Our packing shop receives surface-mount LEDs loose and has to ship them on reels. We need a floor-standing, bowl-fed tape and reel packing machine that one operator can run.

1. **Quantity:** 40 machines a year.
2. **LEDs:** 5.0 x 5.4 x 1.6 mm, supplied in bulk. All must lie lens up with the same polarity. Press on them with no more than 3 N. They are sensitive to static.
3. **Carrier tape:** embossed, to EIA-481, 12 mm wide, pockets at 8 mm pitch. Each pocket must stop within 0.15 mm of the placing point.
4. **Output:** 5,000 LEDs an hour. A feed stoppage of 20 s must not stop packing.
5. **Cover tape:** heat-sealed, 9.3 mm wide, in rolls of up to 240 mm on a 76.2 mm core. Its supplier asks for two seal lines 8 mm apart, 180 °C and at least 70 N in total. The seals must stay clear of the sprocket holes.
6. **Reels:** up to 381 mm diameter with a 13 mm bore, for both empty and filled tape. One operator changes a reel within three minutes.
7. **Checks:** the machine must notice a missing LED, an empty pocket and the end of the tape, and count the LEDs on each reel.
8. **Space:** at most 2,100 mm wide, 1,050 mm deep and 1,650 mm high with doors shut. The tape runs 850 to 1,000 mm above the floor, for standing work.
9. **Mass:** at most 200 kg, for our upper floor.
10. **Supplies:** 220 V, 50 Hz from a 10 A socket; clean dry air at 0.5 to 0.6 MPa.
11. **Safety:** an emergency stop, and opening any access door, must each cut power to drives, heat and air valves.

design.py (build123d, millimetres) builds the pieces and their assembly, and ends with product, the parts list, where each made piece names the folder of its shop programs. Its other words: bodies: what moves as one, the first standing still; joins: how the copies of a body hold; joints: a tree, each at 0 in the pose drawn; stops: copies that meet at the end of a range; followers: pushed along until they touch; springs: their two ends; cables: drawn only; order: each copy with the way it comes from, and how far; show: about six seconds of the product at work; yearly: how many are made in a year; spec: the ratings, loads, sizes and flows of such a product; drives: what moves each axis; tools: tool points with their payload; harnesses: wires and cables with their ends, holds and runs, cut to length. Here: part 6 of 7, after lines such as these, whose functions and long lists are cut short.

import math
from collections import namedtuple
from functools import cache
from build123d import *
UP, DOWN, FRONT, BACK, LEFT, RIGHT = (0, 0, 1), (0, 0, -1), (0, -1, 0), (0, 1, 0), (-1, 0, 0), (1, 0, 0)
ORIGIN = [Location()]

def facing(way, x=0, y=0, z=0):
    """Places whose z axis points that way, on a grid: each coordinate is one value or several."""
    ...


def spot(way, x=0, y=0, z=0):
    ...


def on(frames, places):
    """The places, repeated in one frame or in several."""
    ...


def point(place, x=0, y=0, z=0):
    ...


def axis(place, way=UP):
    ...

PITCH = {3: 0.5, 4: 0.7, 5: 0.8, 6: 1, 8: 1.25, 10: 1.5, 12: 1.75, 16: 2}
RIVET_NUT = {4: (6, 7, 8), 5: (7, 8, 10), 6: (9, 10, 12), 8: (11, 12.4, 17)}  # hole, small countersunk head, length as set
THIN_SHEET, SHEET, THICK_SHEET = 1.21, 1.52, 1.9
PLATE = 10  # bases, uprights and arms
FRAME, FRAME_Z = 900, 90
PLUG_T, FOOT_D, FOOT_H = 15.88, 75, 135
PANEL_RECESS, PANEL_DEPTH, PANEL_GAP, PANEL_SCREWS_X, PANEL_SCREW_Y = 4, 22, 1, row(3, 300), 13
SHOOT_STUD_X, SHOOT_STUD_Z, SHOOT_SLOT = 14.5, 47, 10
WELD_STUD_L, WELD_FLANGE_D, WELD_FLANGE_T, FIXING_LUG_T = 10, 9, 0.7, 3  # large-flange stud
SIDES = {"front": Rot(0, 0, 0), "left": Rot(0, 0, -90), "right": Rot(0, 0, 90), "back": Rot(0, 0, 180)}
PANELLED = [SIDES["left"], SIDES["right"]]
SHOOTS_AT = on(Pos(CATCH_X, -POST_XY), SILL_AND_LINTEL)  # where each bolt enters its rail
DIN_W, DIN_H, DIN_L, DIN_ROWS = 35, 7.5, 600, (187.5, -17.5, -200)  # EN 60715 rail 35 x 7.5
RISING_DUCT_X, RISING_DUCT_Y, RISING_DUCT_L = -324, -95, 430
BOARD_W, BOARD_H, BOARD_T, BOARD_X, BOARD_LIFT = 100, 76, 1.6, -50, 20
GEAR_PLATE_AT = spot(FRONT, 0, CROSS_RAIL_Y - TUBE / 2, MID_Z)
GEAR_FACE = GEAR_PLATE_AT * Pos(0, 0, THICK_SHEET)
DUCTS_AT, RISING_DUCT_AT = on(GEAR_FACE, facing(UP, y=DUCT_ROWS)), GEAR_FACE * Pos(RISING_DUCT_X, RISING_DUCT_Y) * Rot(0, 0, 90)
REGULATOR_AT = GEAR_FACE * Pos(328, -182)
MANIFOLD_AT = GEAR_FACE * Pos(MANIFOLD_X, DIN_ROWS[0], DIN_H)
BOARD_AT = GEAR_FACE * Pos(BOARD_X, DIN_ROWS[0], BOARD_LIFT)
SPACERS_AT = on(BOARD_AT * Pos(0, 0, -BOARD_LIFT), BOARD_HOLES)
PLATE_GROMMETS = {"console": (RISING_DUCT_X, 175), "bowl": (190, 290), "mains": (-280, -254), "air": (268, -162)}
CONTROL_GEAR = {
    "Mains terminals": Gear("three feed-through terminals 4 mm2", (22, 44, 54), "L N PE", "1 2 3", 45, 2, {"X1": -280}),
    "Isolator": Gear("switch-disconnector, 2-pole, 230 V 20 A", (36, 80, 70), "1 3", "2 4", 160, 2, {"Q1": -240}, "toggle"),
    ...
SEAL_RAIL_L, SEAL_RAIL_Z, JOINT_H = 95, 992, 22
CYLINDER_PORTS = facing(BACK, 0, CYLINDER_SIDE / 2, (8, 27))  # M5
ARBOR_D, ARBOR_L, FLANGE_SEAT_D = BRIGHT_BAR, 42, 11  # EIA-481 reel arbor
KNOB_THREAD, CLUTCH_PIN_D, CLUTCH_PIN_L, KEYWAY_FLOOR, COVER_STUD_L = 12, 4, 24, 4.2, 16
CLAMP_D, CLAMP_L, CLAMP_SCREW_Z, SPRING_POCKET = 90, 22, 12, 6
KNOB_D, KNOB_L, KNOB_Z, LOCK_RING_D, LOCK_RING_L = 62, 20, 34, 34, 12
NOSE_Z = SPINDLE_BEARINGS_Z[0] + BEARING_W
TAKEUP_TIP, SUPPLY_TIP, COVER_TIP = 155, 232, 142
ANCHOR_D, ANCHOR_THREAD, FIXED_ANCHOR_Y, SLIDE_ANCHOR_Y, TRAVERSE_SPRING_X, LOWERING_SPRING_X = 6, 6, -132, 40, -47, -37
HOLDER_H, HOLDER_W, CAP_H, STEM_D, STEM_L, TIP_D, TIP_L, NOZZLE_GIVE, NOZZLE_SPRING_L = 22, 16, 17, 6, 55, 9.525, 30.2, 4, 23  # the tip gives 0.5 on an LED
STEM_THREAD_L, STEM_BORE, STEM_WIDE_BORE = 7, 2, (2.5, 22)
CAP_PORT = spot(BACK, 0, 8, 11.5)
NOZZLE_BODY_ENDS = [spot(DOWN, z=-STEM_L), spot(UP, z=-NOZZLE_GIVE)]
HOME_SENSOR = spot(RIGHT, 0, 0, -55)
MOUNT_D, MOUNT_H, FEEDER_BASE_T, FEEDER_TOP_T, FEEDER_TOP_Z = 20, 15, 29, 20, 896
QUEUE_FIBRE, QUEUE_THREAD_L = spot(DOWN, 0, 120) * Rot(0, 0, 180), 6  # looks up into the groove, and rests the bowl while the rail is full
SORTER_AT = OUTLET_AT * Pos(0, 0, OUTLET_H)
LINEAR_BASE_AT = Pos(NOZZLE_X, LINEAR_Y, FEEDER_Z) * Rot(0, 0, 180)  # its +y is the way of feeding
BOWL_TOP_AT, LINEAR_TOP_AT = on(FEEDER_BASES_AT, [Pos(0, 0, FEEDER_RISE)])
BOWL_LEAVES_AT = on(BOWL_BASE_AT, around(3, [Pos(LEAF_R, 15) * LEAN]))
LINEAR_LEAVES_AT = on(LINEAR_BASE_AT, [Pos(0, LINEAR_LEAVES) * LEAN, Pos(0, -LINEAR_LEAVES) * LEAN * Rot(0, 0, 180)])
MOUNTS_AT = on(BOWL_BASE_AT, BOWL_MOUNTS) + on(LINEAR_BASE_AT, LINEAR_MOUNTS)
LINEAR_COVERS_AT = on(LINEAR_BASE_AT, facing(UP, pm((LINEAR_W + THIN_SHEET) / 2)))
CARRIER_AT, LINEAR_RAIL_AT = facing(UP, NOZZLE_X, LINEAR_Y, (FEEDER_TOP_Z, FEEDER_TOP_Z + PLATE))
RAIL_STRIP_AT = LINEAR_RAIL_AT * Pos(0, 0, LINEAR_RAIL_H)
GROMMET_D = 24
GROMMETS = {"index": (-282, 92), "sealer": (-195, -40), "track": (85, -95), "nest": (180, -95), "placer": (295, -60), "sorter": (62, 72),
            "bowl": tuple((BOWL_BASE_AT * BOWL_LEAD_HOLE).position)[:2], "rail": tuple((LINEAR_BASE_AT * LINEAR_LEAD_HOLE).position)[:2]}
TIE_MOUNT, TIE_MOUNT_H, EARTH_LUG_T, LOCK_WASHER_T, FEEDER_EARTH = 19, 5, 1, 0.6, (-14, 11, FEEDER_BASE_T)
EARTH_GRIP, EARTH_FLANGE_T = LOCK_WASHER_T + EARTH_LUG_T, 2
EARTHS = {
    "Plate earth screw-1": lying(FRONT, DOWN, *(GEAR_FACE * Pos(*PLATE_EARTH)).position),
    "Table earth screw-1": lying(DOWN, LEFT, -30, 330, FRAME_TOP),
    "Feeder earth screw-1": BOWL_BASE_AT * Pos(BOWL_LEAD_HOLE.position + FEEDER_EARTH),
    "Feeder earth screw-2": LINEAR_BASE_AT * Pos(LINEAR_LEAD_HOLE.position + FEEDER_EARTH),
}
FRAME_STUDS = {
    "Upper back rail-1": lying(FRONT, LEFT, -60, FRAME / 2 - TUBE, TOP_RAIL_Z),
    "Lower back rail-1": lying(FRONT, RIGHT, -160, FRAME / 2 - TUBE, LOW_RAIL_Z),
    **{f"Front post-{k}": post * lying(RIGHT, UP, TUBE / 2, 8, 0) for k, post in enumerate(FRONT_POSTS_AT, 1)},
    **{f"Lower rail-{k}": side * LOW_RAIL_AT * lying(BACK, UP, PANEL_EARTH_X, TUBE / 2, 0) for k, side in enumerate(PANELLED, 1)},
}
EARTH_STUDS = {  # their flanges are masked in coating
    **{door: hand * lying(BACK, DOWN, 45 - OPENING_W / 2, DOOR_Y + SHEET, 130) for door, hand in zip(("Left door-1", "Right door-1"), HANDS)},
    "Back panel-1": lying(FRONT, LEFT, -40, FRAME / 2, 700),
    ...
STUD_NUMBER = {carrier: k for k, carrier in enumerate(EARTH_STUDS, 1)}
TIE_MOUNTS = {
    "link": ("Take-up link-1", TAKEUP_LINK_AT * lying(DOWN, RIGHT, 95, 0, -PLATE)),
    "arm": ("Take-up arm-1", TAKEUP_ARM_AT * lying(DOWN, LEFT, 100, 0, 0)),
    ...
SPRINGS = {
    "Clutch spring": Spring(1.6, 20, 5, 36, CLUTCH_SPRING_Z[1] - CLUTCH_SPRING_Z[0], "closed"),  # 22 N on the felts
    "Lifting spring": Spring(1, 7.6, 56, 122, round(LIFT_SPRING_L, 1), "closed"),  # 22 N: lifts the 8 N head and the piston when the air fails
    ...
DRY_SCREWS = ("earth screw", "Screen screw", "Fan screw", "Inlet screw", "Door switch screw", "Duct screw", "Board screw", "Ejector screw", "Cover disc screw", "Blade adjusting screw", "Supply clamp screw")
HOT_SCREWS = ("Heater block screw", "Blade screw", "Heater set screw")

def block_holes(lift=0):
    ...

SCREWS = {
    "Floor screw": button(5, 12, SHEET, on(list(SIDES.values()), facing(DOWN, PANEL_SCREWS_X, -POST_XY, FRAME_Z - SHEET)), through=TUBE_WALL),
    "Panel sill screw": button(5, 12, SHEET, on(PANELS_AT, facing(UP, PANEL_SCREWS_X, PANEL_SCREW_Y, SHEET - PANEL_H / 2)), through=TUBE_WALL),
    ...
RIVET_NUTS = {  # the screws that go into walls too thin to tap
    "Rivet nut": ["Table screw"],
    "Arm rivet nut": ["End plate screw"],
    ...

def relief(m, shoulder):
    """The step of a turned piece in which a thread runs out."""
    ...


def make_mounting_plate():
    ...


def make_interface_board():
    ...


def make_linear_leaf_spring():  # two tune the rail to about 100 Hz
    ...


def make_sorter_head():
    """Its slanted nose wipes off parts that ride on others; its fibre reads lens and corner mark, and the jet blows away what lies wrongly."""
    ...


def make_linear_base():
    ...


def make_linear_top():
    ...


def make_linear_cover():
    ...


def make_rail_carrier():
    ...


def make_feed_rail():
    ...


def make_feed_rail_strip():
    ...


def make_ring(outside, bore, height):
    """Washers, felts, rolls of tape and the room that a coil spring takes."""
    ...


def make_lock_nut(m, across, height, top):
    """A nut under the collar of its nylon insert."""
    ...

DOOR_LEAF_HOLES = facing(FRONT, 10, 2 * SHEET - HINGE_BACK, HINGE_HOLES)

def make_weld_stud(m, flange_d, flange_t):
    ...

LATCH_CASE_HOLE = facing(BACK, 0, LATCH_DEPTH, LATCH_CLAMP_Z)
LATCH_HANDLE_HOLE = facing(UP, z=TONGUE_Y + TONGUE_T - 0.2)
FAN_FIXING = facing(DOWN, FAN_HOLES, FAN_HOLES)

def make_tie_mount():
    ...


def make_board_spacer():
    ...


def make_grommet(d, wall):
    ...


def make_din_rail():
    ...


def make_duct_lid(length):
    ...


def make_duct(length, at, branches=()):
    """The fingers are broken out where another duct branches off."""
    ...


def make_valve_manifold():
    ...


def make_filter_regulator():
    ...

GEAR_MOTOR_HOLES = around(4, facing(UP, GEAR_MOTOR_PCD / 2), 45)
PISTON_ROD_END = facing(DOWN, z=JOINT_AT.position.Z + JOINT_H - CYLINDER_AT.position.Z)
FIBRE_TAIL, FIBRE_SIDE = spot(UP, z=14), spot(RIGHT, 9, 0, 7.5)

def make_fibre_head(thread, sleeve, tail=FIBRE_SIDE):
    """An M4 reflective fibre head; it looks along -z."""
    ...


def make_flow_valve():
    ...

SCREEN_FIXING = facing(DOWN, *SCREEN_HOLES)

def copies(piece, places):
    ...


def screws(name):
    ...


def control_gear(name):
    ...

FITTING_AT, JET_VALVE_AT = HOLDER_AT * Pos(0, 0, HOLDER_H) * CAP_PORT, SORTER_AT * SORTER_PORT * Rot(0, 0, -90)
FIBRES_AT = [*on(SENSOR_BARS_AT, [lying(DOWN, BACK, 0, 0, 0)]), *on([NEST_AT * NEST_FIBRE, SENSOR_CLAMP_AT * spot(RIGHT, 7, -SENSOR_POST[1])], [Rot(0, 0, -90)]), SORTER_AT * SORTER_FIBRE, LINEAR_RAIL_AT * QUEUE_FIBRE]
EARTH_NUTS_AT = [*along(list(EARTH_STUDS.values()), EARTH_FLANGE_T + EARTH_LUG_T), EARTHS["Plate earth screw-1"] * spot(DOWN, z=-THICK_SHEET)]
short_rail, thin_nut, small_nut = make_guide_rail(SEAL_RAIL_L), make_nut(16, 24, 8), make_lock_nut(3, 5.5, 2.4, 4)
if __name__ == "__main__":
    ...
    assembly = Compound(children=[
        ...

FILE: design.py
        SORTER_AT * make_sorter_head(),  # Sorter head-1
        JET_VALVE_AT * make_flow_valve(),  # Jet valve-1
        FIBRES_AT[4] * make_fibre_head(8, 1.5, FIBRE_TAIL),  # Sorter fibre sensor-1
        LINEAR_BASE_AT * make_linear_base(),  # Linear base-1
        *copies(make_linear_leaf_spring(), LINEAR_LEAVES_AT),  # Linear leaf spring
        LINEAR_TOP_AT * make_linear_top(),  # Linear top-1
        *copies(make_linear_cover(), LINEAR_COVERS_AT),  # Linear cover
        CARRIER_AT * make_rail_carrier(),  # Rail carrier-1
        LINEAR_RAIL_AT * make_feed_rail(),  # Feed rail-1
        RAIL_STRIP_AT * make_feed_rail_strip(),  # Feed rail strip-1
        FIBRES_AT[5] * make_fibre_head(QUEUE_THREAD_L, 4),  # Queue fibre sensor-1
        GEAR_PLATE_AT * make_mounting_plate(),  # Mounting plate-1
        *copies(make_grommet(GROMMET_D, THICK_SHEET), [GEAR_FACE * Pos(*place) for place in PLATE_GROMMETS.values()]),  # Plate grommet
        *copies(make_din_rail(), on(GEAR_FACE, facing(UP, y=DIN_ROWS))),  # DIN rail
        *copies(make_duct(DIN_L, DUCTS_AT[0]), DUCTS_AT),  # Duct
        *copies(make_duct_lid(DIN_L), DUCTS_AT),  # Duct lid
        RISING_DUCT_AT * make_duct(RISING_DUCT_L, RISING_DUCT_AT, DUCTS_AT),  # Rising duct-1
        RISING_DUCT_AT * make_duct_lid(RISING_DUCT_L),  # Rising duct lid-1
        *copies(make_board_spacer(), SPACERS_AT),  # Board spacer
        *copies(small_nut, on(SPACERS_AT, facing(DOWN, z=-THICK_SHEET))),  # Spacer nut
        BOARD_AT * make_interface_board(),  # Interface board-1
        MANIFOLD_AT * make_valve_manifold(),  # Valve manifold-1
        REGULATOR_AT * make_filter_regulator(),  # Filter regulator-1
        *copies(make_tie_mount(), [place for _, place in TIE_MOUNTS.values()]),  # Tie mount
        *copies(make_ring(10, 5.3, LOCK_WASHER_T), EARTHS.values()),  # Earth lock washer
        *copies(make_weld_stud(5, 11, EARTH_FLANGE_T), EARTH_STUDS.values()),  # Earth stud
        *copies(make_lock_nut(5, 8, 4.7, 6.2), EARTH_NUTS_AT),  # Earth nut
        *control_gear("Mains terminals"),  # Mains terminals
        *control_gear("Isolator"),  # Isolator
        *control_gear("Main breaker"),  # Main breaker
        *control_gear("Line block"),  # Line block
        *control_gear("Branch breaker"),  # Branch breaker
        *control_gear("Contactor"),  # Contactor
        *control_gear("Neutral block"),  # Neutral block
        *control_gear("Earth block"),  # Earth block
        *control_gear("Power supply"),  # Power supply
        *control_gear("Heater relay"),  # Heater relay
        *control_gear("Safety relay"),  # Safety relay
        *control_gear("Controller"),  # Controller
        *control_gear("Control block"),  # Control block
        *control_gear("Return block"),  # Return block
        *control_gear("Drive block"),  # Drive block
        *control_gear("Stepper driver"),  # Stepper driver
        *control_gear("Heater terminals"),  # Heater terminals
        *control_gear("Door terminals"),  # Door terminals
        *control_gear("Temperature controller"),  # Temperature controller
        *control_gear("Fibre amplifier"),  # Fibre amplifier
        *control_gear("Feeder controller"),  # Feeder controller
        *screws("Floor screw"),  # Floor screw
        *screws("Panel sill screw"),  # Panel sill screw
        *screws("Panel head screw"),  # Panel head screw
        *screws("Back panel screw"),  # Back panel screw
        *screws("Table screw"),  # Table screw
        *screws("Hinge post screw"),  # Hinge post screw
        *screws("Left door screw"),  # Left door screw
        *screws("Right door screw"),  # Right door screw
        *screws("Door switch screw"),  # Door switch screw
        *screws("Latch clamp screw"),  # Latch clamp screw
        *screws("Tongue screw"),  # Tongue screw
        *screws("Fan screw"),  # Fan screw
        *screws("Inlet screw"),  # Inlet screw
        *screws("Mounting plate screw"),  # Mounting plate screw
        *screws("DIN rail screw"),  # DIN rail screw
        *screws("Duct screw"),  # Duct screw
        *screws("Board screw"),  # Board screw
        *screws("Tray screw"),  # Tray screw
        *screws("Plate earth screw"),  # Plate earth screw
        *screws("Table earth screw"),  # Table earth screw
        *screws("Feeder earth screw"),  # Feeder earth screw
        *screws("Regulator screw"),  # Regulator screw
        *screws("Riser screw"),  # Riser screw
        *screws("Track screw"),  # Track screw
        *screws("Strip screw"),  # Strip screw
        *screws("Stripper screw"),  # Stripper screw
        *screws("Cover guide screw"),  # Cover guide screw

        *screws("Sensor bar screw"),  # Sensor bar screw
        *screws("Index upright screw"),  # Index upright screw
        *screws("Index base screw"),  # Index base screw
        *screws("Front upright screw"),  # Front upright screw
        *screws("Index foot screw"),  # Index foot screw
        *screws("Index motor screw"),  # Index motor screw
        *screws("Bearing keeper screw"),  # Bearing keeper screw
        *screws("Index collar screw"),  # Index collar screw
        *screws("Wheel set screw"),  # Wheel set screw
        *screws("Pin disc screw"),  # Pin disc screw
        *screws("Sealer post screw"),  # Sealer post screw
        *screws("Sealer base screw"),  # Sealer base screw
        *screws("Sealer top screw"),  # Sealer top screw
        *screws("Sealer rail screw"),  # Sealer rail screw
        *screws("Sealer bracket screw"),  # Sealer bracket screw
        *screws("Joint screw"),  # Joint screw
        *screws("Insulator screw"),  # Insulator screw
        *screws("Heater block screw"),  # Heater block screw
        *screws("Blade screw"),  # Blade screw
        *screws("Blade adjusting screw"),  # Blade adjusting screw
        *screws("Heater set screw"),  # Heater set screw
        *screws("Cylinder screw"),  # Cylinder screw
        *screws("Stand screw"),  # Stand screw
        *screws("Stand base screw"),  # Stand base screw
        *screws("Cover arm screw"),  # Cover arm screw
        *screws("Cover shaft screw"),  # Cover shaft screw
        *screws("Upper pin screw"),  # Upper pin screw
        *screws("Guide pin screw"),  # Guide pin screw
        *screws("Rod bracket screw"),  # Rod bracket screw
        *screws("Laying rod screw"),  # Laying rod screw
        *screws("Guide rod screw"),  # Guide rod screw
        *screws("Lower grip screw"),  # Lower grip screw
        *screws("Upper grip screw"),  # Upper grip screw
        *screws("Cover disc screw"),  # Cover disc screw
        *screws("End plate screw"),  # End plate screw
        *screws("Arm screw"),  # Arm screw
        *screws("Pivot screw"),  # Pivot screw
        *screws("Gear motor screw"),  # Gear motor screw
        *screws("Housing screw"),  # Housing screw
        *screws("Spindle collar screw"),  # Spindle collar screw
        *screws("Take-up reel screw"),  # Take-up reel screw
        *screws("Supply reel screw"),  # Supply reel screw
        *screws("Supply clamp screw"),  # Supply clamp screw
        *screws("Column foot screw"),  # Column foot screw
        *screws("Rib foot screw"),  # Rib foot screw
        *screws("Rib screw"),  # Rib screw
        *screws("Column base screw"),  # Column base screw
        *screws("Head block screw"),  # Head block screw
        *screws("Back plate screw"),  # Back plate screw
        *screws("Placer motor screw"),  # Placer motor screw
        *screws("Placer collar screw"),  # Placer collar screw
        *screws("Cam screw"),  # Cam screw
        *screws("Pivot stud screw"),  # Pivot stud screw
        *screws("Push pad screw"),  # Push pad screw
        *screws("Runner screw"),  # Runner screw
        *screws("Traverse rail screw"),  # Traverse rail screw
        *screws("Traverse block screw"),  # Traverse block screw
        *screws("Lift block screw"),  # Lift block screw
        *screws("Lift rail screw"),  # Lift rail screw
        *screws("Holder screw"),  # Holder screw
        *screws("Ejector screw"),  # Ejector screw
        *screws("Hood screw"),  # Hood screw
        *screws("Nest stand screw"),  # Nest stand screw
        *screws("Nest base screw"),  # Nest base screw
        *screws("Nest screw"),  # Nest screw
        *screws("Sensor post screw"),  # Sensor post screw
        *screws("Sensor clamp screw"),  # Sensor clamp screw
        *screws("Mount screw"),  # Mount screw
        *screws("Magnet screw"),  # Magnet screw
        *screws("Armature screw"),  # Armature screw
        *screws("Bowl leaf foot screw"),  # Bowl leaf foot screw
        *screws("Bowl leaf head screw"),  # Bowl leaf head screw
        *screws("Linear leaf foot screw"),  # Linear leaf foot screw
        *screws("Linear leaf head screw"),  # Linear leaf head screw
        *screws("Skirt screw"),  # Skirt screw
        *screws("Spiral screw"),  # Spiral screw
        *screws("Outer track screw"),  # Outer track screw
        *screws("Gate screw"),  # Gate screw
        *screws("Outlet screw"),  # Outlet screw
        *screws("Sorter screw"),  # Sorter screw
        *screws("Bowl bolt"),  # Bowl bolt
        *screws("Linear cover screw"),  # Linear cover screw
        *screws("Carrier screw"),  # Carrier screw
        *screws("Linear rail screw"),  # Linear rail screw
        *screws("Rail strip screw"),  # Rail strip screw
        *screws("Mast screw"),  # Mast screw
        *screws("Console screw"),  # Console screw
        *screws("Screen screw"),  # Screen screw
        *screws("Console back screw"),  # Console back screw
    ])


# ---------------------------------------------------------------- pieces
ALUMINIUM, SHEET_ALUMINIUM, STEEL, SHEET_STEEL = "aluminium 6061-T6", "aluminium 5052-H32", "mild steel S235", "steel DC01"
STAINLESS, SHEET_STAINLESS, BRASS, TOOL_STEEL = "stainless steel 303", "stainless steel 304", "brass C360", "tool steel O1"
GREY, GREEN, TEAL, RED, PLUM, BLUE = "#8a8ea0", "#3f7a3f", "#3f7f7f", "#8a0505", "#7c407c", "#3428b0"


def made(material, finish, *names, **more):
    return {name: {"folder": name.lower().replace(" ", "_").replace("-", "_"), "material": material, "finish": finish, **more} for name in names}


def anodised(colour, *names, **more):
    return made(ALUMINIUM, f"{colour} anodised aluminium", *names, **more)


def bought(what, finish, material, grams, *names, **more):
    return {name: {"bought": what, "finish": finish, "material": material, "grams": grams, **more} for name in names}


def threads(d, depth, places=ORIGIN, male=False, pitch=None):
    """Threads that run from each place along its -z."""
    return [{"male": male, "d": d, "pitch": pitch or PITCH[d], "from": point(place), "to": point(place, z=-depth)} for place in places]


INDEX_MOTOR = "stepper motor NEMA 23, 24 V 2.8 A, 1.2 N m, with encoder"
PLACER_MOTOR = "stepper motor NEMA 23, 24 V 2.8 A, 1.2 N m"
TAKEUP_MOTOR = "planetary gear motor 42 mm, 24 V 4 W, 10 rpm, 1.5 N m"
CYLINDER = "compact air cylinder, bore 16, stroke 10, with reed switch"
HINGE, LATCH = "concealed cabinet hinge 44, opens 105 degrees", "quarter-turn latch with flat handle 28 x 88 and detent"
SHOOT_BOLT = "sprung shoot bolt 6, throw 12, with hold-back detent"
PIECES = {
    **made(STEEL, f"{GREY} paint", "Front post", "Rear post", "Sill rail", "Lower rail", "Lower back rail", "Upper front rail", "Upper left rail", "Upper right rail", "Upper back rail", "Cross rail", "Foot plug", "Door stop", "Stay lug"),
    **made(SHEET_STEEL, f"{GREEN} paint", "Floor", "Side panel", "Back panel", "Left door", "Right door", "Door rib", "Catch plate"),
    **made(SHEET_STEEL, "zinc steel", "Latch clamp"),
    **made("structural steel S355", "zinc steel", "Latch tongue"),
    **made("galvanised steel DX51D", "zinc steel", "Mounting plate", "Cable tray"),
    **made("FR4", "green plastic", "Interface board"),
    **anodised(RED, "Riser", "Column base"),
    **anodised(PLUM, "Front track rail", "Rear track rail", "Pin wheel hub", "Back plate"),
    **anodised(GREEN, "Index foot", "Front upright", "Cover guide", "Lift bar", "Nozzle holder", "Nozzle cap", "Cross plate"),
    **anodised(GREY, "Sensor bar", "Index base", "Sealer base", "Stand base", "Nest base", "End plate", "Back flange", "Supply clamp", "Take-up link", "Supply link", "Spindle housing", "Head block", "Lantern", "Rail carrier"),
    **anodised(TEAL, "Table", "Sealer top", "Nest stand", "Sensor clamp"),
    **anodised(BLUE, "Column", "Column rib"),
    **anodised("#6a4ab8", "Stripper plate"),
    **anodised("#365e7a", "Rear upright"),
    **anodised("#7a5000", "Motor upright"),
    **anodised("#005450", "Sealer post"),
    **anodised("#03336a", "Sealer bracket"),
    **anodised("#a81578", "Stand plate"),
    **anodised("#7a007a", "Cover arm"),
    **anodised("#985098", "Upper guide pin"),
    **anodised("#18b4c8", "Middle guide pin"),
    **anodised("#a4c80a", "Lower guide pin"),
    **anodised("#c060bc", "Guide rod"),
    **anodised("#b4a816", "Rod bracket"),
    **anodised("#7a0096", "Grip block"),
    **anodised("#b01e4a", "Take-up arm"),
    **anodised("#3e3e7a", "Supply arm"),
    **anodised("#7c7c7c", "Bowl pan", "Bowl spiral", "Outer track", "Return gate", "Bowl outlet", "Sorter head", "Bowl carrier"),
    **anodised("#7c5f7c", "Linear top"),
    **anodised("#402070", "Take-up clutch flange", folder="clutch_flange"),
    **anodised(GREY, "Cover clutch flange", folder="clutch_flange"),
    **anodised(GREY, "Take-up knob", folder="tension_knob"),
    **anodised("#3e3e7a", "Cover knob", folder="tension_knob"),
    **anodised(GREY, "Take-up lock ring", folder="lock_ring"),
    **anodised("#3e3e7a", "Cover lock ring", folder="lock_ring"),
    **anodised("#6e3604", "Reel hub"),
    **made(SHEET_ALUMINIUM, "#6e3604 anodised aluminium", "Reel flange"),
    **made(SHEET_ALUMINIUM, "#7a5c5c anodised aluminium", "Cover disc"),
    **made(SHEET_ALUMINIUM, "#7c7c7c anodised aluminium", "Pan wall"),
    **made(SHEET_ALUMINIUM, f"{RED} anodised aluminium", "Feed rail strip"),
    **made("acetal (POM)", "black plastic", "Cover hub"),
    **made(SHEET_STAINLESS, "stainless steel", "Pin disc"),
    **made("spring steel", "blackened steel", "Hold down strip", "Bowl leaf spring", "Linear leaf spring"),
    **made(SHEET_STAINLESS, "stainless steel", *SPRINGS),
    **made(STAINLESS, "stainless steel", "Index shaft", "Shaft collar", "Laying rod", "Cover standoff", "Cam shaft", "Sensor post"),
    **made("stainless steel 17-4PH", "stainless steel", "Cover shaft", "Take-up spindle", "Supply spindle"),  # bar bought aged to H1075: the necks bear a hand's push on the tip
    **made("PEEK", "#9a9aa4 plastic", "Insulator"),
    **made(BRASS, "brass", "Heater block", "Sealing blade", "Nozzle stem", "Nozzle body"),
    **made("felt", "grey felt", "Felt washer"),
    **made("nitriding steel 31CrMoV9", "blackened steel", "Traverse cam", "Lift cam"),
    **made(TOOL_STEEL, "blackened steel", "Push pad", "Lift runner", "Nest"),
    **made("alloy steel 42CrMo4", "blackened steel", "Pivot stud", "Follower pin", "Push pin", "Lift pin"),
    **made("bronze CuSn12", "bronze", "Lever bush"),
    **made("PEEK ESD", "black plastic", "Nozzle tip"),
    **made(STEEL, "zinc steel", "Armature", "Leaf clamp", "Cam spacer", "Traverse lever", "Lift lever"),
    **made(STEEL, "#7c7c7c paint", "Bowl base"),
    **made(STEEL, "#7c5f7c paint", "Linear base"),
    **made(SHEET_STEEL, "#7c5f7c paint", "Linear cover"),
    **anodised("#600303", "Feed rail"),
    **made(STEEL, "#005c8c paint", "Mast", "Mast flange"),
    **made(SHEET_STEEL, "#7c7c7c paint", "Bowl skirt", "Console box", "Console back"),
    **made(STEEL, "#303030 paint", "Magnet foot"),
    **made("electrical steel M400-50A", "#303030 paint", "Magnet core"),
    **made("PA12", "white plastic", "Coil bobbin"),
    **made("copper winding", "copper", "Magnet coil"),
    **made("insulation winding", "#c8b46e plastic", "Coil wrap"),
    **made(SHEET_ALUMINIUM, f"{PLUM} paint", "Placer hood", "Hood rear wall", "Hood floor", "Hood lug"),
    **made(ALUMINIUM, f"{PLUM} paint", "Hood corner"),
    # standard parts
    **{name: {"bought": f"{s.standard} M{s.m}x{s.length}" + ("" if name.endswith(DRY_SCREWS) else " with high-temperature thread lock" if name in HOT_SCREWS else " with thread lock")} for name, s in SCREWS.items()},
    **{name: {"bought": what} for name, what in {
        "Foot nut": "ISO4032 M16", "Inlet nut": "ISO4035 M16x1.5", "Button nut": "ISO4035 M16x1", "Sensor nut": "ISO4035 M8x1", "Earth nut": "ISO7040 M5", "Panel washer": "ISO7089 M5", "Door stud nut": "ISO10511 M4",
        "Spacer nut": "ISO10511 M3", "Mains inlet nut": "ISO10511 M3",
        "Track dowel": "ISO2338 6x20", "Clutch pin": "ISO2338 4x24", "Stop pin": "ISO2338 4x20", "Blade lock nut": "ISO4032 M3", "Roller clip": "DIN6799 3.2", "Spring guide dowel": "ISO2338 5x80",
        "Bearing inner ring": "BEARING 6000", "Bearing outer ring": "BEARING 6000", "Roller inner ring": "BEARING 624", "Roller outer ring": "BEARING 624"}.items()},
    # units
    **{name: bought(f"knurled rivet nut M{m}, small countersunk head", "zinc steel", "steel", grams, name, threads=threads(m, RIVET_NUT[m][2]))[name]
       for m, grams in ((4, 1.1), (5, 1.6), (6, 3.4), (8, 6)) for name, (screw, *_) in RIVET_NUTS.items() if SCREWS[screw].m == m},
    **bought("levelling foot M16 x 100, pad 75", "zinc steel", "steel", 420, "Levelling foot", threads=threads(16, 88, facing(UP, z=FOOT_H), True)),
    **bought(HINGE, "zinc steel", "steel", 30, "Hinge frame leaf"),
    **bought(HINGE, "zinc steel", "steel", 60, "Hinge door leaf", threads=threads(4, 5.9, DOOR_LEAF_HOLES)),
    **bought("large-flange weld stud M4 x 10", "copper", "steel", 1.3, "Door stud", threads=threads(4, WELD_STUD_L, facing(DOWN, z=WELD_FLANGE_T), True)),
    **bought("earthing weld stud M5 x 10 with flange 11", "copper", "steel", 3, "Earth stud", threads=threads(5, WELD_STUD_L, facing(DOWN, z=EARTH_FLANGE_T), True)),
    **bought(SHOOT_BOLT, "zinc steel", "zinc", 110, "Shoot bolt case"),
    **bought(SHOOT_BOLT, "zinc steel", "steel", 21, "Shoot bolt"),
    **bought("coded magnetic door interlock switch 36 x 26 x 13, two contacts 24 V", "#c00808 plastic", "PBT-GF30", 25, "Door switch"),
    **bought("coded magnet 36 x 26 x 13 for a door interlock", "#c00808 plastic", "PBT-GF30", 18, "Door magnet"),
    **bought("mains inlet IEC 60320 C14, 250 V 10 A, with two-pole switch, fuse and filter", "black plastic", "PA66", 140, "Mains inlet"),
    **bought(LATCH, "#964e4e paint", "zinc", 110, "Latch case", threads=threads(5, 8, LATCH_CASE_HOLE)),
    **bought(LATCH, "#964e4e paint", "zinc", 70, "Latch handle", threads=threads(5, 10, LATCH_HANDLE_HOLE)),
    **bought("fan 120 x 25, 24 V 3 W", "black plastic", "PBT-GF30", 160, "Fan", threads=threads(4, 25, FAN_FIXING)),
    **bought("push-in bulkhead union for 8 mm hose", "nickel", "brass", 35, "Air inlet", threads=threads(16, 14, male=True, pitch=1.5)),
    **bought("cable grommet 24 for 16 mm plate", "black rubber", "rubber", 5, "Grommet"),
    **bought("cable grommet 24 for 2 mm sheet", "black rubber", "rubber", 2, "Plate grommet"),
    **bought("cable grommet 10 for 2.5 mm sheet", "black rubber", "rubber", 0.8, "Rail grommet"),
    **bought("serrated lock washer DIN 6798 A 5.3", "zinc steel", "steel", 0.3, "Earth lock washer"),
    **bought("self-adhesive cable tie mount 19 x 19", "black plastic", "PA66", 1, "Tie mount"),
    **bought("spacer sleeve 8 x 4.3 x 20", "zinc steel", "steel", 5.5, "Tray spacer"),
    **bought("hexagon spacer M3 x 20, male and female", "nickel", "brass", 4, "Board spacer", threads=threads(3, 6, male=True) + threads(3, 7, facing(UP, z=BOARD_LIFT))),
    **bought("DIN rail 35 x 7.5, 600 long", "zinc steel", "steel", 210, "DIN rail"),
    **bought("slotted wiring duct 40 x 60, 600 long", "grey plastic", "PVC", 170, "Duct"),
    **bought("slotted wiring duct 40 x 60, 430 long", "grey plastic", "PVC", 115, "Rising duct"),
    **bought("lid for wiring duct 40, 600 long", "grey plastic", "PVC", 55, "Duct lid"),
    **bought("lid for wiring duct 40, 430 long", "grey plastic", "PVC", 40, "Rising duct lid"),
    **{name: bought(unit.bought, "light grey plastic", "PC", unit.grams, name)[name] for name, unit in CONTROL_GEAR.items()},
    **bought("manifold with three solenoid valves 24 V 1 W, for DIN rail", "aluminium", "aluminium", 340, "Valve manifold"),
    **bought("filter regulator with gauge, 0.05 to 0.7 MPa", "light grey plastic", "aluminium", 260, "Filter regulator"),
    **bought("reflective fibre sensor head M4, side exit, long sleeve", "stainless steel", "stainless steel", 2.5, "Track fibre sensor", threads=threads(4, 12, male=True)),
    **bought("reflective fibre sensor head M4, side exit, short sleeve", "stainless steel", "stainless steel", 1.8, "Nest fibre sensor", threads=threads(4, 8, male=True)),
    **bought("reflective fibre sensor head M4, coaxial", "stainless steel", "stainless steel", 1.7, "Sorter fibre sensor", threads=threads(4, 8, male=True)),
    **bought("reflective fibre sensor head M4, side exit, short thread", "stainless steel", "stainless steel", 1.6, "Queue fibre sensor", threads=threads(4, QUEUE_THREAD_L, male=True)),
    **bought(INDEX_MOTOR, "#202020 paint", "steel", 800, "Index motor case"),
    **bought(INDEX_MOTOR, "steel", "steel", 25, "Index motor shaft"),
    **bought(PLACER_MOTOR, "#202020 paint", "steel", 680, "Placer motor case"),
    **bought(PLACER_MOTOR, "steel", "steel", 25, "Placer motor shaft"),
    **bought(TAKEUP_MOTOR, "#404040 paint", "steel", 380, "Take-up motor case", threads=threads(3, 7, GEAR_MOTOR_HOLES)),
    **bought(TAKEUP_MOTOR, "steel", "steel", 25, "Take-up motor shaft"),
    **bought("clamp beam coupling 32 x 40, bores 8 and 10", "#a07a58 anodised aluminium", "aluminium", 75, "Index coupling"),
    **bought("clamp beam coupling 25 x 30, bores 8 and 10", "aluminium", "aluminium", 32, "Small coupling"),
    **bought("miniature profile rail size 12 x 95 with long carriage, sealer", "steel", "steel", 60, "Sealer rail"),
    **bought("miniature profile rail size 12 x 95 with long carriage, sealer", "steel", "steel", 54, "Sealer carriage", threads=threads(3, 4, block_holes())),
    **bought("miniature profile rail size 12 x 95 with long carriage", "steel", "steel", 60, "Lift rail"),
    **bought("miniature profile rail size 12 x 95 with long carriage", "steel", "steel", 54, "Lift carriage", threads=threads(3, 4, block_holes())),
    **bought("miniature profile rail size 12 x 170 with long carriage", "steel", "steel", 110, "Traverse rail"),
    **bought("miniature profile rail size 12 x 170 with long carriage", "steel", "steel", 54, "Traverse carriage", threads=threads(3, 4, block_holes())),
    **bought("cartridge heater 6 x 60, 230 V 100 W, with earth lead", "stainless steel", "stainless steel", 9, "Cartridge heater"),
    **bought("thermocouple type K, M4 screw-in", "stainless steel", "stainless steel", 1.5, "Thermocouple", threads=threads(4, 6, male=True)),
    **bought(CYLINDER, "#7a5c5c anodised aluminium", "aluminium", 62, "Cylinder case", threads=threads(5, 4.5, CYLINDER_PORTS)),
    **bought("meter-out flow valve M5, elbow for 4 mm hose", "nickel", "brass", 8, "Flow valve", threads=threads(5, 3.5, male=True)),
    **bought("meter-in needle valve M5 with lock nut, elbow for 4 mm hose", "nickel", "brass", 8, "Jet valve", threads=threads(5, 3.5, male=True)),
    **bought(CYLINDER, "chrome", "stainless steel", 18, "Cylinder rod", threads=threads(4, 9, PISTON_ROD_END)),
    **bought("floating joint M4", "nickel", "steel", 15, "Floating joint", threads=threads(4, 8, facing(DOWN)) + threads(4, 7, facing(UP, z=JOINT_H + 7), True)),
    **bought("heat-seal cover tape 9.3 wide on a 3 inch core", "#7a5c5c plastic", "PET", 520, "Cover tape roll", prop=True),
    **bought("spring plunger M6 x 30 with acetal pin and thread-locking patch, 6 N", "blackened steel", "steel", 5, "Drag plunger", threads=threads(6, 27, facing(UP, z=-3), True)),
    **bought("parallel key DIN 6885 A 3 x 3 x 18", "steel", "steel", 1.2, "Cam key"),
    **bought("circlip DIN 472 26 x 1.2", "blackened steel", "spring steel", 1.6, "Circlip", flexible=True),
    **bought("large washer 4.3 x 12 x 1", "zinc steel", "steel", 0.8, "Cam washer"),
    **{name: bought(f"spring anchor post 6 x {length}, M4", "blackened steel", "steel", grams, name, threads=threads(4, ANCHOR_THREAD, male=True))[name]
       for name, length, grams in (("Fixed anchor", 50, 11), ("Slide anchor", 31, 7), ("Runner anchor", 8, 2))},
    **bought("push-in fitting M5 for 4 mm hose", "nickel", "brass", 4, "Hose fitting", threads=threads(5, 4, male=True)),
    **bought("vacuum ejector -60 kPa with filter, blow-off and vacuum switch 24 V", "light grey plastic", "PBT-GF30", 75, "Vacuum ejector"),
    **bought("inductive home switch M8 x 1, 24 V", "nickel", "brass", 12, "Home sensor", threads=threads(8, 30, facing(DOWN), True, 1)),
    **bought("rubber mount 20 x 15, M6 stud and thread", "black rubber", "rubber NR", 16, "Rubber mount", threads=threads(6, 12, male=True) + threads(6, 6, facing(UP, z=MOUNT_H))),
    **bought("laminated peel shim washer 6.4 x 20 x 2, in leaves of 0.05", "stainless steel", "stainless steel", 2.2, "Feeder shim"),
    **bought("touch screen 4 inch, 24 V 5 W", "#8a8ea0 plastic", "PC", 220, "Touch screen", threads=threads(3, 7, SCREEN_FIXING)),
    **bought("push button 16 mm, 24 V", "#8a8a8a plastic", "PC", 12, "Push button", threads=threads(16, 14, male=True, pitch=1)),
    **bought("emergency stop button 16 mm, two break contacts", "#c00808 plastic", "PC", 22, "Emergency stop button", threads=threads(16, 14, male=True, pitch=1)),
    **bought("rocker switch 22 x 30, 2-pole, 230 V 16 A", "#505050 plastic", "PA6", 16, "Power switch"),
}

# threads between made pieces, and fine ones
for name, cut in {
    "Take-up spindle": threads(KNOB_THREAD, TAKEUP_TIP - relief(KNOB_THREAD, ARBOR_L)[1], facing(UP, z=TAKEUP_TIP), True),
    "Cover shaft": threads(KNOB_THREAD, COVER_TIP - relief(KNOB_THREAD, ARBOR_L)[1], facing(UP, z=COVER_TIP), True) + threads(10, COVER_STUD_L - 3, facing(DOWN, z=NOSE_Z - COVER_STUD_L), True),
    "Cover standoff": threads(10, COVER_STUD_L + 2, facing(UP, z=NOSE_Z)),
    **dict.fromkeys(("Take-up knob", "Cover knob"), threads(12, KNOB_L - SPRING_POCKET, facing(UP, z=KNOB_L))),
    **dict.fromkeys(("Take-up lock ring", "Cover lock ring"), threads(12, LOCK_RING_L, facing(DOWN))),
    "Nozzle stem": threads(5, STEM_THREAD_L, [spot(DOWN, z=HOLDER_H), spot(UP, z=-NOZZLE_GIVE)], True),
    "Nozzle body": threads(5, STEM_THREAD_L + 1.5, NOZZLE_BODY_ENDS),
    "Back plate": threads(8, PLATE, [HOME_SENSOR * Pos(0, 0, PLATE)], pitch=1),
    "Nozzle cap": threads(5, 8.5, facing(DOWN)) + threads(5, 5.3, [CAP_PORT]),
    "Nozzle tip": threads(5, 6, facing(DOWN), True),
}.items():
    PIECES[name]["threads"] = cut


# ---------------------------------------------------------------- bodies and joins
def some(name, *numbers):
    return [f"{name}-{n}" for n in numbers]


def each(name, count=None):
    return some(name, *range(1, 1 + (count or len(SCREWS[name].places))))


def one(*names):
    return [f"{name}-1" for name in names]


def bearing(number, kind="Bearing"):
    return [f"{kind} inner ring-{number}", f"{kind} outer ring-{number}"]


ROLLERS = {"traverse roller": "traverse lever", "push roller": "traverse lever", "lift roller": "lift lever", "runner roller": "lift lever"}
SHOOT_BOLTS = ("lower bolt", "upper bolt")
BODIES = {
    "frame": one("Table"),  # with the feeders' bases, which float on their rubber mounts
    "left door": [*one("Left door", "Earth stud", "Earth nut"), "Stay lug-3", *each("Catch plate", 2), *each("Door rib", 2), *each("Hinge door leaf", 2), *each("Left door screw"),
                  *each("Shoot bolt case", 2), "Door magnet-2", *some("Door stud", 1, 2, 3, 4, 7, 8), *some("Door stud nut", 1, 2, 3, 4, 7, 8)],
    **{name: [f"Shoot bolt-{number}"] for number, name in enumerate(SHOOT_BOLTS, 1)},
    "right door": [*one("Right door", "Latch case", "Latch clamp", "Latch clamp screw", "Door magnet"), "Earth stud-2", "Earth nut-2", "Stay lug-4", *some("Door rib", 3, 4), *some("Hinge door leaf", 3, 4),
                   *each("Right door screw"), *some("Door stud", 5, 6), *some("Door stud nut", 5, 6)],
    "latch": one("Latch handle", "Latch tongue", "Tongue screw"),
    "pin wheel": [*one("Index shaft", "Pin wheel hub", "Pin disc", "Index coupling", "Index motor shaft", "Wheel set screw"), *each("Pin disc screw"),
                  *some("Shaft collar", 1, 2), *each("Index collar screw"), *some("Bearing inner ring", 1, 2)],
    "seal head": [*one("Sealer carriage", "Sealer bracket", "Insulator", "Cylinder rod", "Floating joint", "Joint screw"),
                  *(copy for name in ("Heater block", "Sealing blade", "Cartridge heater", "Thermocouple", "Blade lock nut") for copy in each(name, 2)),
                  *(copy for name in ("Sealer bracket screw", "Insulator screw", "Heater block screw", "Blade screw", "Blade adjusting screw", "Heater set screw") for copy in each(name))],
    "cover reel": [*one("Cover hub", "Cover tape roll"), *each("Cover disc", 2), *each("Cover disc screw")],
    "take-up reel": [*one("Take-up spindle", "Take-up motor shaft", "Small coupling", "Back flange", "Reel hub", "Take-up clutch flange", "Clutch pin", "Clutch spring", "Take-up knob", "Take-up lock ring", "Spindle collar screw"),
                     *some("Reel flange", 1, 2), *some("Felt washer", 1, 4), *each("Take-up reel screw"), "Shaft collar-3", *some("Bearing inner ring", 3, 4)],
    "supply reel": [*one("Supply spindle", "Supply clamp", "Supply clamp screw"), "Back flange-2", "Felt washer-2", "Reel hub-2", *some("Reel flange", 3, 4), *each("Supply reel screw"),
                    "Shaft collar-4", "Spindle collar screw-2", *some("Bearing inner ring", 5, 6)],
    "cam shaft": [*one("Cam shaft", "Cam key", "Traverse cam", "Cam spacer", "Lift cam", "Cam washer", "Cam screw", "Placer motor shaft", "Placer collar screw"),
                  "Small coupling-2", "Shaft collar-5", *some("Bearing inner ring", 7, 8)],
    "traverse lever": [*one("Traverse lever", "Lever bush", "Follower pin", "Push pin", "Roller clip"), *some("Roller inner ring", 1, 2)],
    "lift lever": [*one("Lift lever", "Lift pin"), "Lever bush-2", "Roller clip-2", *some("Roller inner ring", 3, 4)],
    **{name: [f"Roller outer ring-{number}"] for number, name in enumerate(ROLLERS, 1)},
    "cross slide": [*one("Traverse carriage", "Cross plate", "Lift carriage", "Push pad", "Slide anchor", "Lowering spring"), *each("Traverse block screw"), *each("Lift block screw"), *each("Push pad screw")],
    "lift bar": [*one("Lift bar", "Lift rail", "Lift runner", "Runner anchor", "Nozzle holder", "Holder screw"), "Stop pin-3", *each("Lift rail screw"), *each("Runner screw")],
    "nozzle": one("Nozzle stem", "Nozzle body", "Nozzle cap", "Nozzle tip", "Hose fitting", "Nozzle spring"),
    "bowl": [*one("Bowl carrier", "Armature", "Bowl pan", "Pan wall", "Bowl spiral", "Outer track", "Return gate", "Bowl outlet", "Sorter head", "Sorter fibre sensor", "Jet valve"),
             *some("Leaf clamp", 6, 7, 8), *some("Armature screw", 1, 2),
             *(copy for name in ("Bowl leaf head screw", "Spiral screw", "Outer track screw", "Gate screw", "Outlet screw", "Sorter screw", "Bowl bolt") for copy in each(name))],
    "feed rail": [*one("Linear top", "Rail carrier", "Feed rail", "Feed rail strip", "Queue fibre sensor"), "Armature-2", *some("Leaf clamp", 9, 10), *some("Armature screw", 3, 4),
                  *(copy for name in ("Linear leaf head screw", "Carrier screw", "Linear rail screw", "Rail strip screw") for copy in each(name))],
}

POSTS = {"front": ("Front post-1", "Front post-2"), "left": ("Front post-1", "Rear post-1"), "right": ("Front post-2", "Rear post-2"), "back": ("Rear post-1", "Rear post-2")}
RAILS = {"front": ("Sill rail-1", "Upper front rail-1"), "left": ("Lower rail-1", "Upper left rail-1"), "right": ("Lower rail-2", "Upper right rail-1"), "back": ("Lower back rail-1", "Upper back rail-1")}
NUT_WALLS = {  # the piece in which each screw's rivet nut is set
    "Table screw": 3 * one("Upper front rail", "Upper back rail"),
    "Floor screw": [RAILS[side][0] for side in SIDES for _ in PANEL_SCREWS_X],
    "Panel sill screw": some("Lower rail", 1, 1, 1, 2, 2, 2),
    **{screw: count * one("Upper left rail") + count * one("Upper right rail") for screw, count in (("End plate screw", 4), ("Panel head screw", 3), ("Tray screw", 2))},
    "Back panel screw": [*3 * RAILS["back"], *some("Rear post", 2, 1)],
    "Mounting plate screw": 3 * each("Cross rail", 2),
    "Hinge post screw": [post for post in POSTS["front"] for _ in range(4)],
    "Door switch screw": 4 * one("Upper front rail"),
    **{screw: len(SCREWS[screw].places) * one("Mounting plate") for screw in RIVET_NUTS["Plate rivet nut"]},
    "Console back screw": 4 * one("Console box"),
}
NUTS_SET_IN = {f"{name}-{k}": wall for name, listed in RIVET_NUTS.items() for k, wall in enumerate((wall for screw in listed for wall in NUT_WALLS[screw]), 1)}
BEARING_SEATS = [("Index shaft", "Rear upright"), ("Index shaft", "Front upright"), *2 * [("Take-up spindle", "Spindle housing")], *2 * [("Supply spindle", "Supply link")], *2 * [("Cam shaft", "Head block")]]
JOINS = [
    *([rail, post, "weld"] for side in SIDES for rail in RAILS[side] for post in POSTS[side]),  # MIG
    *([f"Cross rail-{k + 1}", RAILS[side][k], "weld"] for k in range(2) for side in ("left", "right")),
    *([plug, post, "weld"] for plug, post in zip(each("Foot plug", 4), POSTS["left"] + POSTS["right"])),
    *([stop, rail, "weld"] for stop, rail in zip(each("Door stop", 2), RAILS["front"])),
    *([plate, "Left door-1", "weld"] for plate in each("Catch plate", 2)),  # spot welds
    *([rib, f"{door} door-1", "weld"] for rib, door in zip(each("Door rib", 4), 2 * ["Left"] + 2 * ["Right"])),
    *([f"{door} door-1", stud, "weld"] for stud, door in zip(each("Door stud", 8), 4 * ["Left"] + 2 * ["Right"] + 2 * ["Left"])),  # by capacitor discharge
    *([carrier, f"Earth stud-{k}", "weld"] for carrier, k in STUD_NUMBER.items()),
    *([eye, carrier, "weld"] for eye, carrier in zip(each("Stay lug", 4), 2 * one("Upper front rail") + some("Door rib", 2, 3))),
    ["Pan wall-1", "Bowl pan-1", "weld"],  # TIG
    *([piece, "Placer hood-1", "weld"] for piece in one("Hood corner", "Hood rear wall", "Hood floor")),
    *([tab, wall, "weld"] for tab, wall in zip(each("Hood lug", 4), one("Placer hood", "Placer hood", "Hood rear wall", "Hood rear wall"))),
    *([f"Magnet core-{k}", f"Magnet foot-{k}", "weld"] for k in (1, 2)),
    *([f"Coil bobbin-{k}", f"Magnet {piece}-{k}", "glue"] for k in (1, 2) for piece in ("core", "coil")),  # varnish
    *([f"Coil wrap-{k}", f"Magnet coil-{k}", "glue"] for k in (1, 2)),
    *([flange, "Mast-1", "weld"] for flange in each("Mast flange", 2)),
    *([nut, wall, "crimp"] for nut, wall in NUTS_SET_IN.items()),
    *([dowel, riser, "press"] for dowel, riser in zip(each("Track dowel", 4), some("Riser", 1, 1, 3, 3))),
    *([ring, f"{seat}-1", "press"] for k, seats in enumerate(BEARING_SEATS) for ring, seat in zip(bearing(k + 1), seats)),
    *([flange, shaft, "press"] for flange, shaft in zip(each("Back flange", 3), one("Take-up spindle", "Supply spindle", "Cover shaft"))),
    *([ring, pin, "press"] for ring, pin in zip(each("Roller inner ring", 4), one("Follower pin", "Push pin", "Lift pin", "Lift pin"))),
    *([clip, pin, "snap"] for clip, pin in zip(each("Roller clip", 2), one("Push pin", "Lift pin"))),
    *([clip, seat, "snap"] for clip, seat in zip(each("Circlip", 4), one("Supply link", "Supply link", "Head block", "Head block"))),
    *([piece, "Traverse lever-1", "press"] for piece in one("Lever bush", "Follower pin", "Push pin")),
    *([piece, "Lift lever-1", "press"] for piece in ("Lever bush-2", "Lift pin-1")),
    *([pin, flange, "press"] for pin, flange in zip(each("Clutch pin", 2), one("Take-up clutch flange", "Cover clutch flange"))),
    *([pin, seat, "press"] for pin, seat in zip(each("Stop pin", 3), one("Back plate", "Back plate", "Lift bar"))),
    ["Spring guide dowel-1", "Rear track rail-1", "press"],
    *(["Index coupling-1", shaft, "clamp"] for shaft in one("Index shaft", "Index motor shaft")),
    *(["Small coupling-1", shaft, "clamp"] for shaft in one("Take-up spindle", "Take-up motor shaft")),
    *(["Small coupling-2", shaft, "clamp"] for shaft in one("Cam shaft", "Placer motor shaft")),
    *([copy, f"DIN rail-{unit.rail + 1}", "snap"] for name, unit in CONTROL_GEAR.items() for copy in each(name, len(unit.xs))),
    ["Valve manifold-1", "DIN rail-1", "snap"],
    *([lid, duct, "snap"] for lid, duct in zip(each("Duct lid", 3) + one("Rising duct lid"), each("Duct", 3) + one("Rising duct"))),
    *([mount, carrier, "glue"] for mount, (carrier, _) in zip(each("Tie mount", len(TIE_MOUNTS)), TIE_MOUNTS.values())),  # self-adhesive
    ["Power switch-1", "Console box-1", "snap"],
]


# ---------------------------------------------------------------- order of assembly
def put(what, way=None, travel=60, **more):
    """One copy, several, the first copy of a piece, or a group."""
    names = [what if what[0] == "@" or what[-1].isdigit() else f"{what}-1"] if isinstance(what, str) else list(what)
    return {"put": names, **({"from": list(way), "travel": travel} if way else {}), **more}


def insert(name, places, travel, *numbers, via=(), **more):
    """Copies go in along their axes, one step for each direction; via: the moves between there and the outside."""
    ways = {}
    for number, place in enumerate(places, 1):
        if not numbers or number in numbers:
            ways.setdefault(tuple(axis(place)), []).append(f"{name}-{number}")
    return [put(names, path=path((way, travel), *via)) if via else put(names, way, travel, **more) for way, names in ways.items()]


def fit(name, *numbers, **more):
    return insert(name, SCREWS[name].places, SCREWS[name].length + SCREWS[name].sink + 2, *numbers, **more)


def set_nuts(*names, via=()):
    return [step for name in names for step in insert(name, [place for screw in RIVET_NUTS[name] for place in SCREWS[screw].places], 30, via=via)]


def earth_studs(*carriers, via=()):  # coating comes between stud and nut, and the nut comes off once more for its lug
    """The stud on each of these pieces, and its nut."""
    numbers = [STUD_NUMBER[carrier] for carrier in carriers]
    return [step for name in ("Earth stud", "Earth nut") for step in insert(name, EARTH_STUDS.values(), 30, *numbers, via=via)]


def path(*moves):
    return [[v * distance for v in way] for way, distance in moves]


def group(name, way, travel, *steps, **more):
    return [{"group": name, "steps": list(steps)}, put(f"@{name}", way, travel, **more)]


def leaves(kind, places, first_clamp):
    steps = []
    for k, place in enumerate(places):
        steps += [put(f"{kind} leaf spring-{k + 1}", axis(place, BACK), 80), put(some("Leaf clamp", first_clamp + k, first_clamp + k + 5), axis(place, BACK), 80)]
    return [*steps, *fit(f"{kind} leaf foot screw"), *fit(f"{kind} leaf head screw")]


def magnet(number):
    coil = group(f"coil {number}", UP, 30, put(f"Coil bobbin-{number}"), *(put(f"{layer}-{number}", in_place="wound") for layer in ("Magnet coil", "Coil wrap")))
    return group(f"magnet {number}", UP, 60, put(f"Magnet foot-{number}"), put(f"Magnet core-{number}", UP), *coil)


def reel(name, number):
    return group(f"{name.lower()} reel", FRONT, 260, put(f"Reel hub-{number}"), put(f"Reel flange-{2 * number - 1}", BACK), put(f"Reel flange-{2 * number}", FRONT), *fit(f"{name} reel screw"))


def clutch(name, number):
    return [put(f"Felt washer-{number + 3}", FRONT, 180), *group(f"{name.lower()} clutch", FRONT, 180, put(f"{name} clutch flange"), put(f"Clutch pin-{number}", DOWN, 30)),
            put(f"Clutch spring-{number}", FRONT, 180), put(f"{name} knob", FRONT, 150), put(f"{name} lock ring", FRONT, 150)]


def arbor(shaft, number):
    return group(f"arbor {number}", FRONT, 60, put(shaft), put(f"Back flange-{number}", BACK))


def hinge(number):
    return [f"Hinge frame leaf-{number}", f"Hinge door leaf-{number}"]


def shoot_bolt(number):
    """It goes over its studs, and slides along its slots into the rail."""
    inward = axis(SHOOTS_AT[number - 1])
    way_out = (BACK, 30), (inward, 40), (RIGHT, 120), (FRONT, 120)
    return [put([f"Shoot bolt case-{number}", f"Shoot bolt-{number}"], path=path((inward, SHOOT_SLOT), *way_out)), put(some("Door stud nut", 2 * number - 1, 2 * number), path=path(*way_out))]


def stick(copy, name):
    """A tie mount; those on floor and mounting plate come in through the open back and front."""
    carrier, place = TIE_MOUNTS[name]
    ways = {"Floor-1": [(UP, 80), (BACK, 260)], "Mounting plate-1": [(FRONT, 300), (DOWN, 100), (FRONT, 300)]}
    return put(copy, path=path(*ways[carrier])) if carrier in ways else put(copy, axis(place), 20)


ORDER = [
    # cabinet
    put(each("Front post", 2) + each("Rear post", 2)),
    *(put(RAILS[side], axis(SIDES[side], FRONT), 80) for side in SIDES),
    put(each("Cross rail", 2), UP, 760), put(each("Foot plug", 4), DOWN, 30), put(each("Door stop", 2) + each("Stay lug", 2), FRONT),
    *earth_studs(*FRAME_STUDS, via=[(UP, 60), (FRONT, FRAME)]), *set_nuts("Rivet nut", "Arm rivet nut", "Panel rivet nut"),
    *set_nuts("Door rivet nut", via=[(FRONT, 80)]), *set_nuts("Tray rivet nut", via=[(LEFT, FRAME)]),
    *group("floor", DOWN, 30, put("Floor"), *earth_studs("Floor-1")), *fit("Floor screw"),
    *(step for k in range(1, 5) for step in group(f"foot {k}", DOWN, 60, put(f"Levelling foot-{k}"), put(f"Foot nut-{k}", UP, 80))),
    *group("control gear", None, 0,
           put("Mounting plate"), *set_nuts("Plate rivet nut"), put(each("DIN rail", 3) + each("Duct", 3) + one("Rising duct", "Filter regulator"), FRONT), *fit("DIN rail screw"), *fit("Duct screw"), *fit("Regulator screw"),
           put(each("Plate grommet", len(PLATE_GROMMETS)) + each("Board spacer", 4), FRONT), put(each("Spacer nut", 4), BACK), put("Interface board", FRONT), *fit("Board screw"),
           put("Earth lock washer-1", FRONT), *fit("Plate earth screw"), put(f"Earth nut-{len(EARTH_NUTS_AT)}", BACK),
           put([copy for name, unit in CONTROL_GEAR.items() for copy in each(name, len(unit.xs))] + one("Valve manifold"), FRONT, 80),
           path=path((FRONT, 10), (UP, 720))),
    *fit("Mounting plate screw", 1, 3, 5, via=[(FRONT, 200), (UP, 100), (FRONT, 400)]), *fit("Mounting plate screw", 2, 4, 6, via=[(UP, 60)]),
    put("Cable tray", path=path((DOWN, 30), (LEFT, 920))), put(some("Tray spacer", 1, 2), LEFT), put(some("Tray spacer", 3, 4), RIGHT),
    *fit("Tray screw", 1, 2, via=[(DOWN, 20), (LEFT, 80)]), *fit("Tray screw", 3, 4, via=[(DOWN, 20), (RIGHT, 80)]),
    *(step for panel, way in zip(each("Side panel", 2), (LEFT, RIGHT)) for step in group(panel.lower(), way, 60, put(panel), *earth_studs(panel))),
    *(put(some("Panel washer", 3 * k + 1, 3 * k + 2, 3 * k + 3), axis(side, FRONT), 40) for k, side in enumerate(PANELLED)),
    *(step for name in ("Panel sill screw", "Panel head screw") for numbers, inward in (((1, 2, 3), RIGHT), ((4, 5, 6), LEFT)) for step in fit(name, *numbers, via=[(inward, 40), (FRONT, 90), (UP, 700)])),
    put("Table", UP), *fit("Table screw"), put(each("Grommet", len(GROMMETS)), UP, 30),
    # track
    *group("track", UP, 60,
           put(each("Riser", 3)), put(each("Track dowel", 4), UP, 20), put(one("Front track rail", "Rear track rail"), UP), *fit("Track screw"),
           put(each("Hold down strip", 2) + one("Stripper plate", "Cover guide", "Spring guide dowel"), UP, 20), *fit("Strip screw"), *fit("Stripper screw"), *fit("Cover guide screw"),
           put(each("Sensor bar", 2), DOWN, 90), *fit("Sensor bar screw"), put(each("Track fibre sensor", 2), DOWN, 140)),
    *fit("Riser screw", via=[(DOWN, 100), (FRONT, 360)]),
    # index drive
    *group("index drive", UP, 220,
           put("Index base"), put(one("Rear upright", "Motor upright"), UP), *fit("Index upright screw"),
           put(bearing(1), FRONT, 30), *fit("Bearing keeper screw"), *group("index shaft", FRONT, 80, put("Index shaft"), put("Shaft collar-1", BACK, 80)),
           put("Shaft collar-2", BACK, 100), *fit("Index collar screw"), put("Index coupling", BACK, 80),
           put(one("Index motor case", "Index motor shaft"), BACK), *fit("Index motor screw"),
           *group("pin wheel", FRONT, 100, put("Pin wheel hub"), put("Pin disc", BACK, 20), *fit("Pin disc screw")), *fit("Wheel set screw")),
    *fit("Index base screw"),
    *group("front bearing", FRONT, 60, put("Index foot"), put("Front upright", UP), *fit("Front upright screw"), put(bearing(2), FRONT, 40)),
    *fit("Index foot screw"),
    # sealer
    put("Lifting spring", UP, 90),
    *group("sealer", UP, 220,
           put("Sealer base"), put("Sealer post", UP), *fit("Sealer post screw"),
           put(one("Sealer rail", "Sealer carriage"), FRONT), *fit("Sealer rail screw", 1, 2), *fit("Sealer rail screw", 3, 4, aside={"Sealer carriage-1": [0, 0, -40]}),
           *group("sealer bracket", FRONT, 60, put("Sealer bracket"), put("Floating joint", UP), *fit("Joint screw")), *fit("Sealer bracket screw"),
           *group("heaters", FRONT, 80,
                  put(each("Heater block", 2)), put(each("Cartridge heater", 2) + each("Thermocouple", 2), RIGHT), *fit("Heater set screw"),
                  put(each("Sealing blade", 2), DOWN), *fit("Blade screw"), *fit("Blade adjusting screw"), put("Blade lock nut-1", BACK, 10), put("Blade lock nut-2", FRONT, 10),
                  put("Insulator", UP), *fit("Heater block screw")),
           *fit("Insulator screw"), put("Sealer top", UP), *fit("Sealer top screw"), put(one("Cylinder case", "Cylinder rod"), UP), *fit("Cylinder screw"), put(each("Flow valve", 2), BACK, 20)),
    *fit("Sealer base screw"),
    # cover tape stand
    *group("stand", UP, 300,
           put("Stand base"), put("Stand plate", UP), *fit("Stand screw"), put(one("Middle guide pin", "Lower guide pin", "Rod bracket"), FRONT), *fit("Guide pin screw"), *fit("Rod bracket screw"),
           put("Cover arm", BACK), *fit("Cover arm screw"), put(one("Upper guide pin", "Cover standoff"), FRONT), *fit("Upper pin screw"), *fit("Cover shaft screw"), *arbor("Cover shaft", 3)),
    *fit("Stand base screw"),
    *group("rods", FRONT, 240, put("Grip block"), put(one("Laying rod", "Guide rod"), BACK), *fit("Lower grip screw"), *fit("Upper grip screw")),
    *fit("Laying rod screw"), *fit("Guide rod screw"),
    put("Felt washer-3", FRONT, 180),
    *group("cover reel", FRONT, 180, put("Cover hub"), put("Cover tape roll", FRONT), put("Cover disc-1", BACK), put("Cover disc-2", FRONT), *fit("Cover disc screw")),
    *clutch("Cover", 2),
    # nest and feeders
    *group("nest", UP, 160,
           put("Nest base"), put("Nest stand", UP), *fit("Nest stand screw"),
           *group("nest head", UP, 40, put("Nest"), put("Sensor post", UP), *fit("Sensor post screw"), put("Sensor clamp", UP, 90), *fit("Sensor clamp screw"), put("Nest fibre sensor-1", FRONT, 30), put("Nest fibre sensor-2", RIGHT, 30)),
           *fit("Nest screw")),
    *fit("Nest base screw"), put(each("Feeder shim", len(MOUNTS_AT)), UP, 20),
    *group("bowl feeder", UP, 200,
           put("Bowl base"), put(some("Rubber mount", 1, 2, 3), DOWN, 20), *magnet(1), *fit("Magnet screw", 1, 2), put("Earth lock washer-3", UP), *fit("Feeder earth screw", 1),
           *group("bowl carrier", UP, 40, put("Bowl carrier"), put("Armature-1", DOWN), *fit("Armature screw", 1, 2)),
           *leaves("Bowl", BOWL_LEAVES_AT, 1), put("Bowl skirt", UP, 120), *fit("Skirt screw"),
           *group("bowl", UP, 40, put("Bowl pan"), put("Pan wall", UP, 110), put("Bowl spiral", UP, 90), *fit("Spiral screw"),
                  put(one("Outer track", "Return gate"), UP, 90), put("Bowl outlet", UP, 90), *fit("Outer track screw"), *fit("Gate screw"), *fit("Outlet screw"),
                  put("Sorter head", UP, 90), *fit("Sorter screw"), put("Jet valve", UP, 90), put("Sorter fibre sensor", UP, 90)),
           *fit("Bowl bolt")),
    *group("linear feeder", UP, 200,
           put("Linear base"), put(some("Rubber mount", 4, 5, 6, 7), DOWN, 20), *magnet(2), *fit("Magnet screw", 3, 4), put("Earth lock washer-4", UP), *fit("Feeder earth screw", 2),
           *group("linear top", UP, 40, put("Linear top"), put("Armature-2", DOWN), *fit("Armature screw", 3, 4)),
           *leaves("Linear", LINEAR_LEAVES_AT, 4), put("Linear cover-1", RIGHT), put("Linear cover-2", LEFT), *fit("Linear cover screw"),
           *group("feed rail", UP, 40, put("Rail carrier"), put("Feed rail", UP), *fit("Linear rail screw"), put("Feed rail strip", UP), *fit("Rail strip screw"), put("Queue fibre sensor", DOWN, 30)),
           *fit("Carrier screw")),
    *fit("Mount screw", 1, 2, 3, via=[(DOWN, 80), (BACK, 260)]), *fit("Mount screw", 4, 5, 6, 7, via=[(FRONT, 200), (DOWN, 80), (FRONT, 380)]),
    # placer
    *group("column", UP, 200, put("Column base"), put("Column", UP), *fit("Column foot screw"), put("Column rib", RIGHT), *fit("Rib screw"), *fit("Rib foot screw"),
           put("Vacuum ejector", RIGHT), *fit("Ejector screw")),
    *fit("Column base screw"),
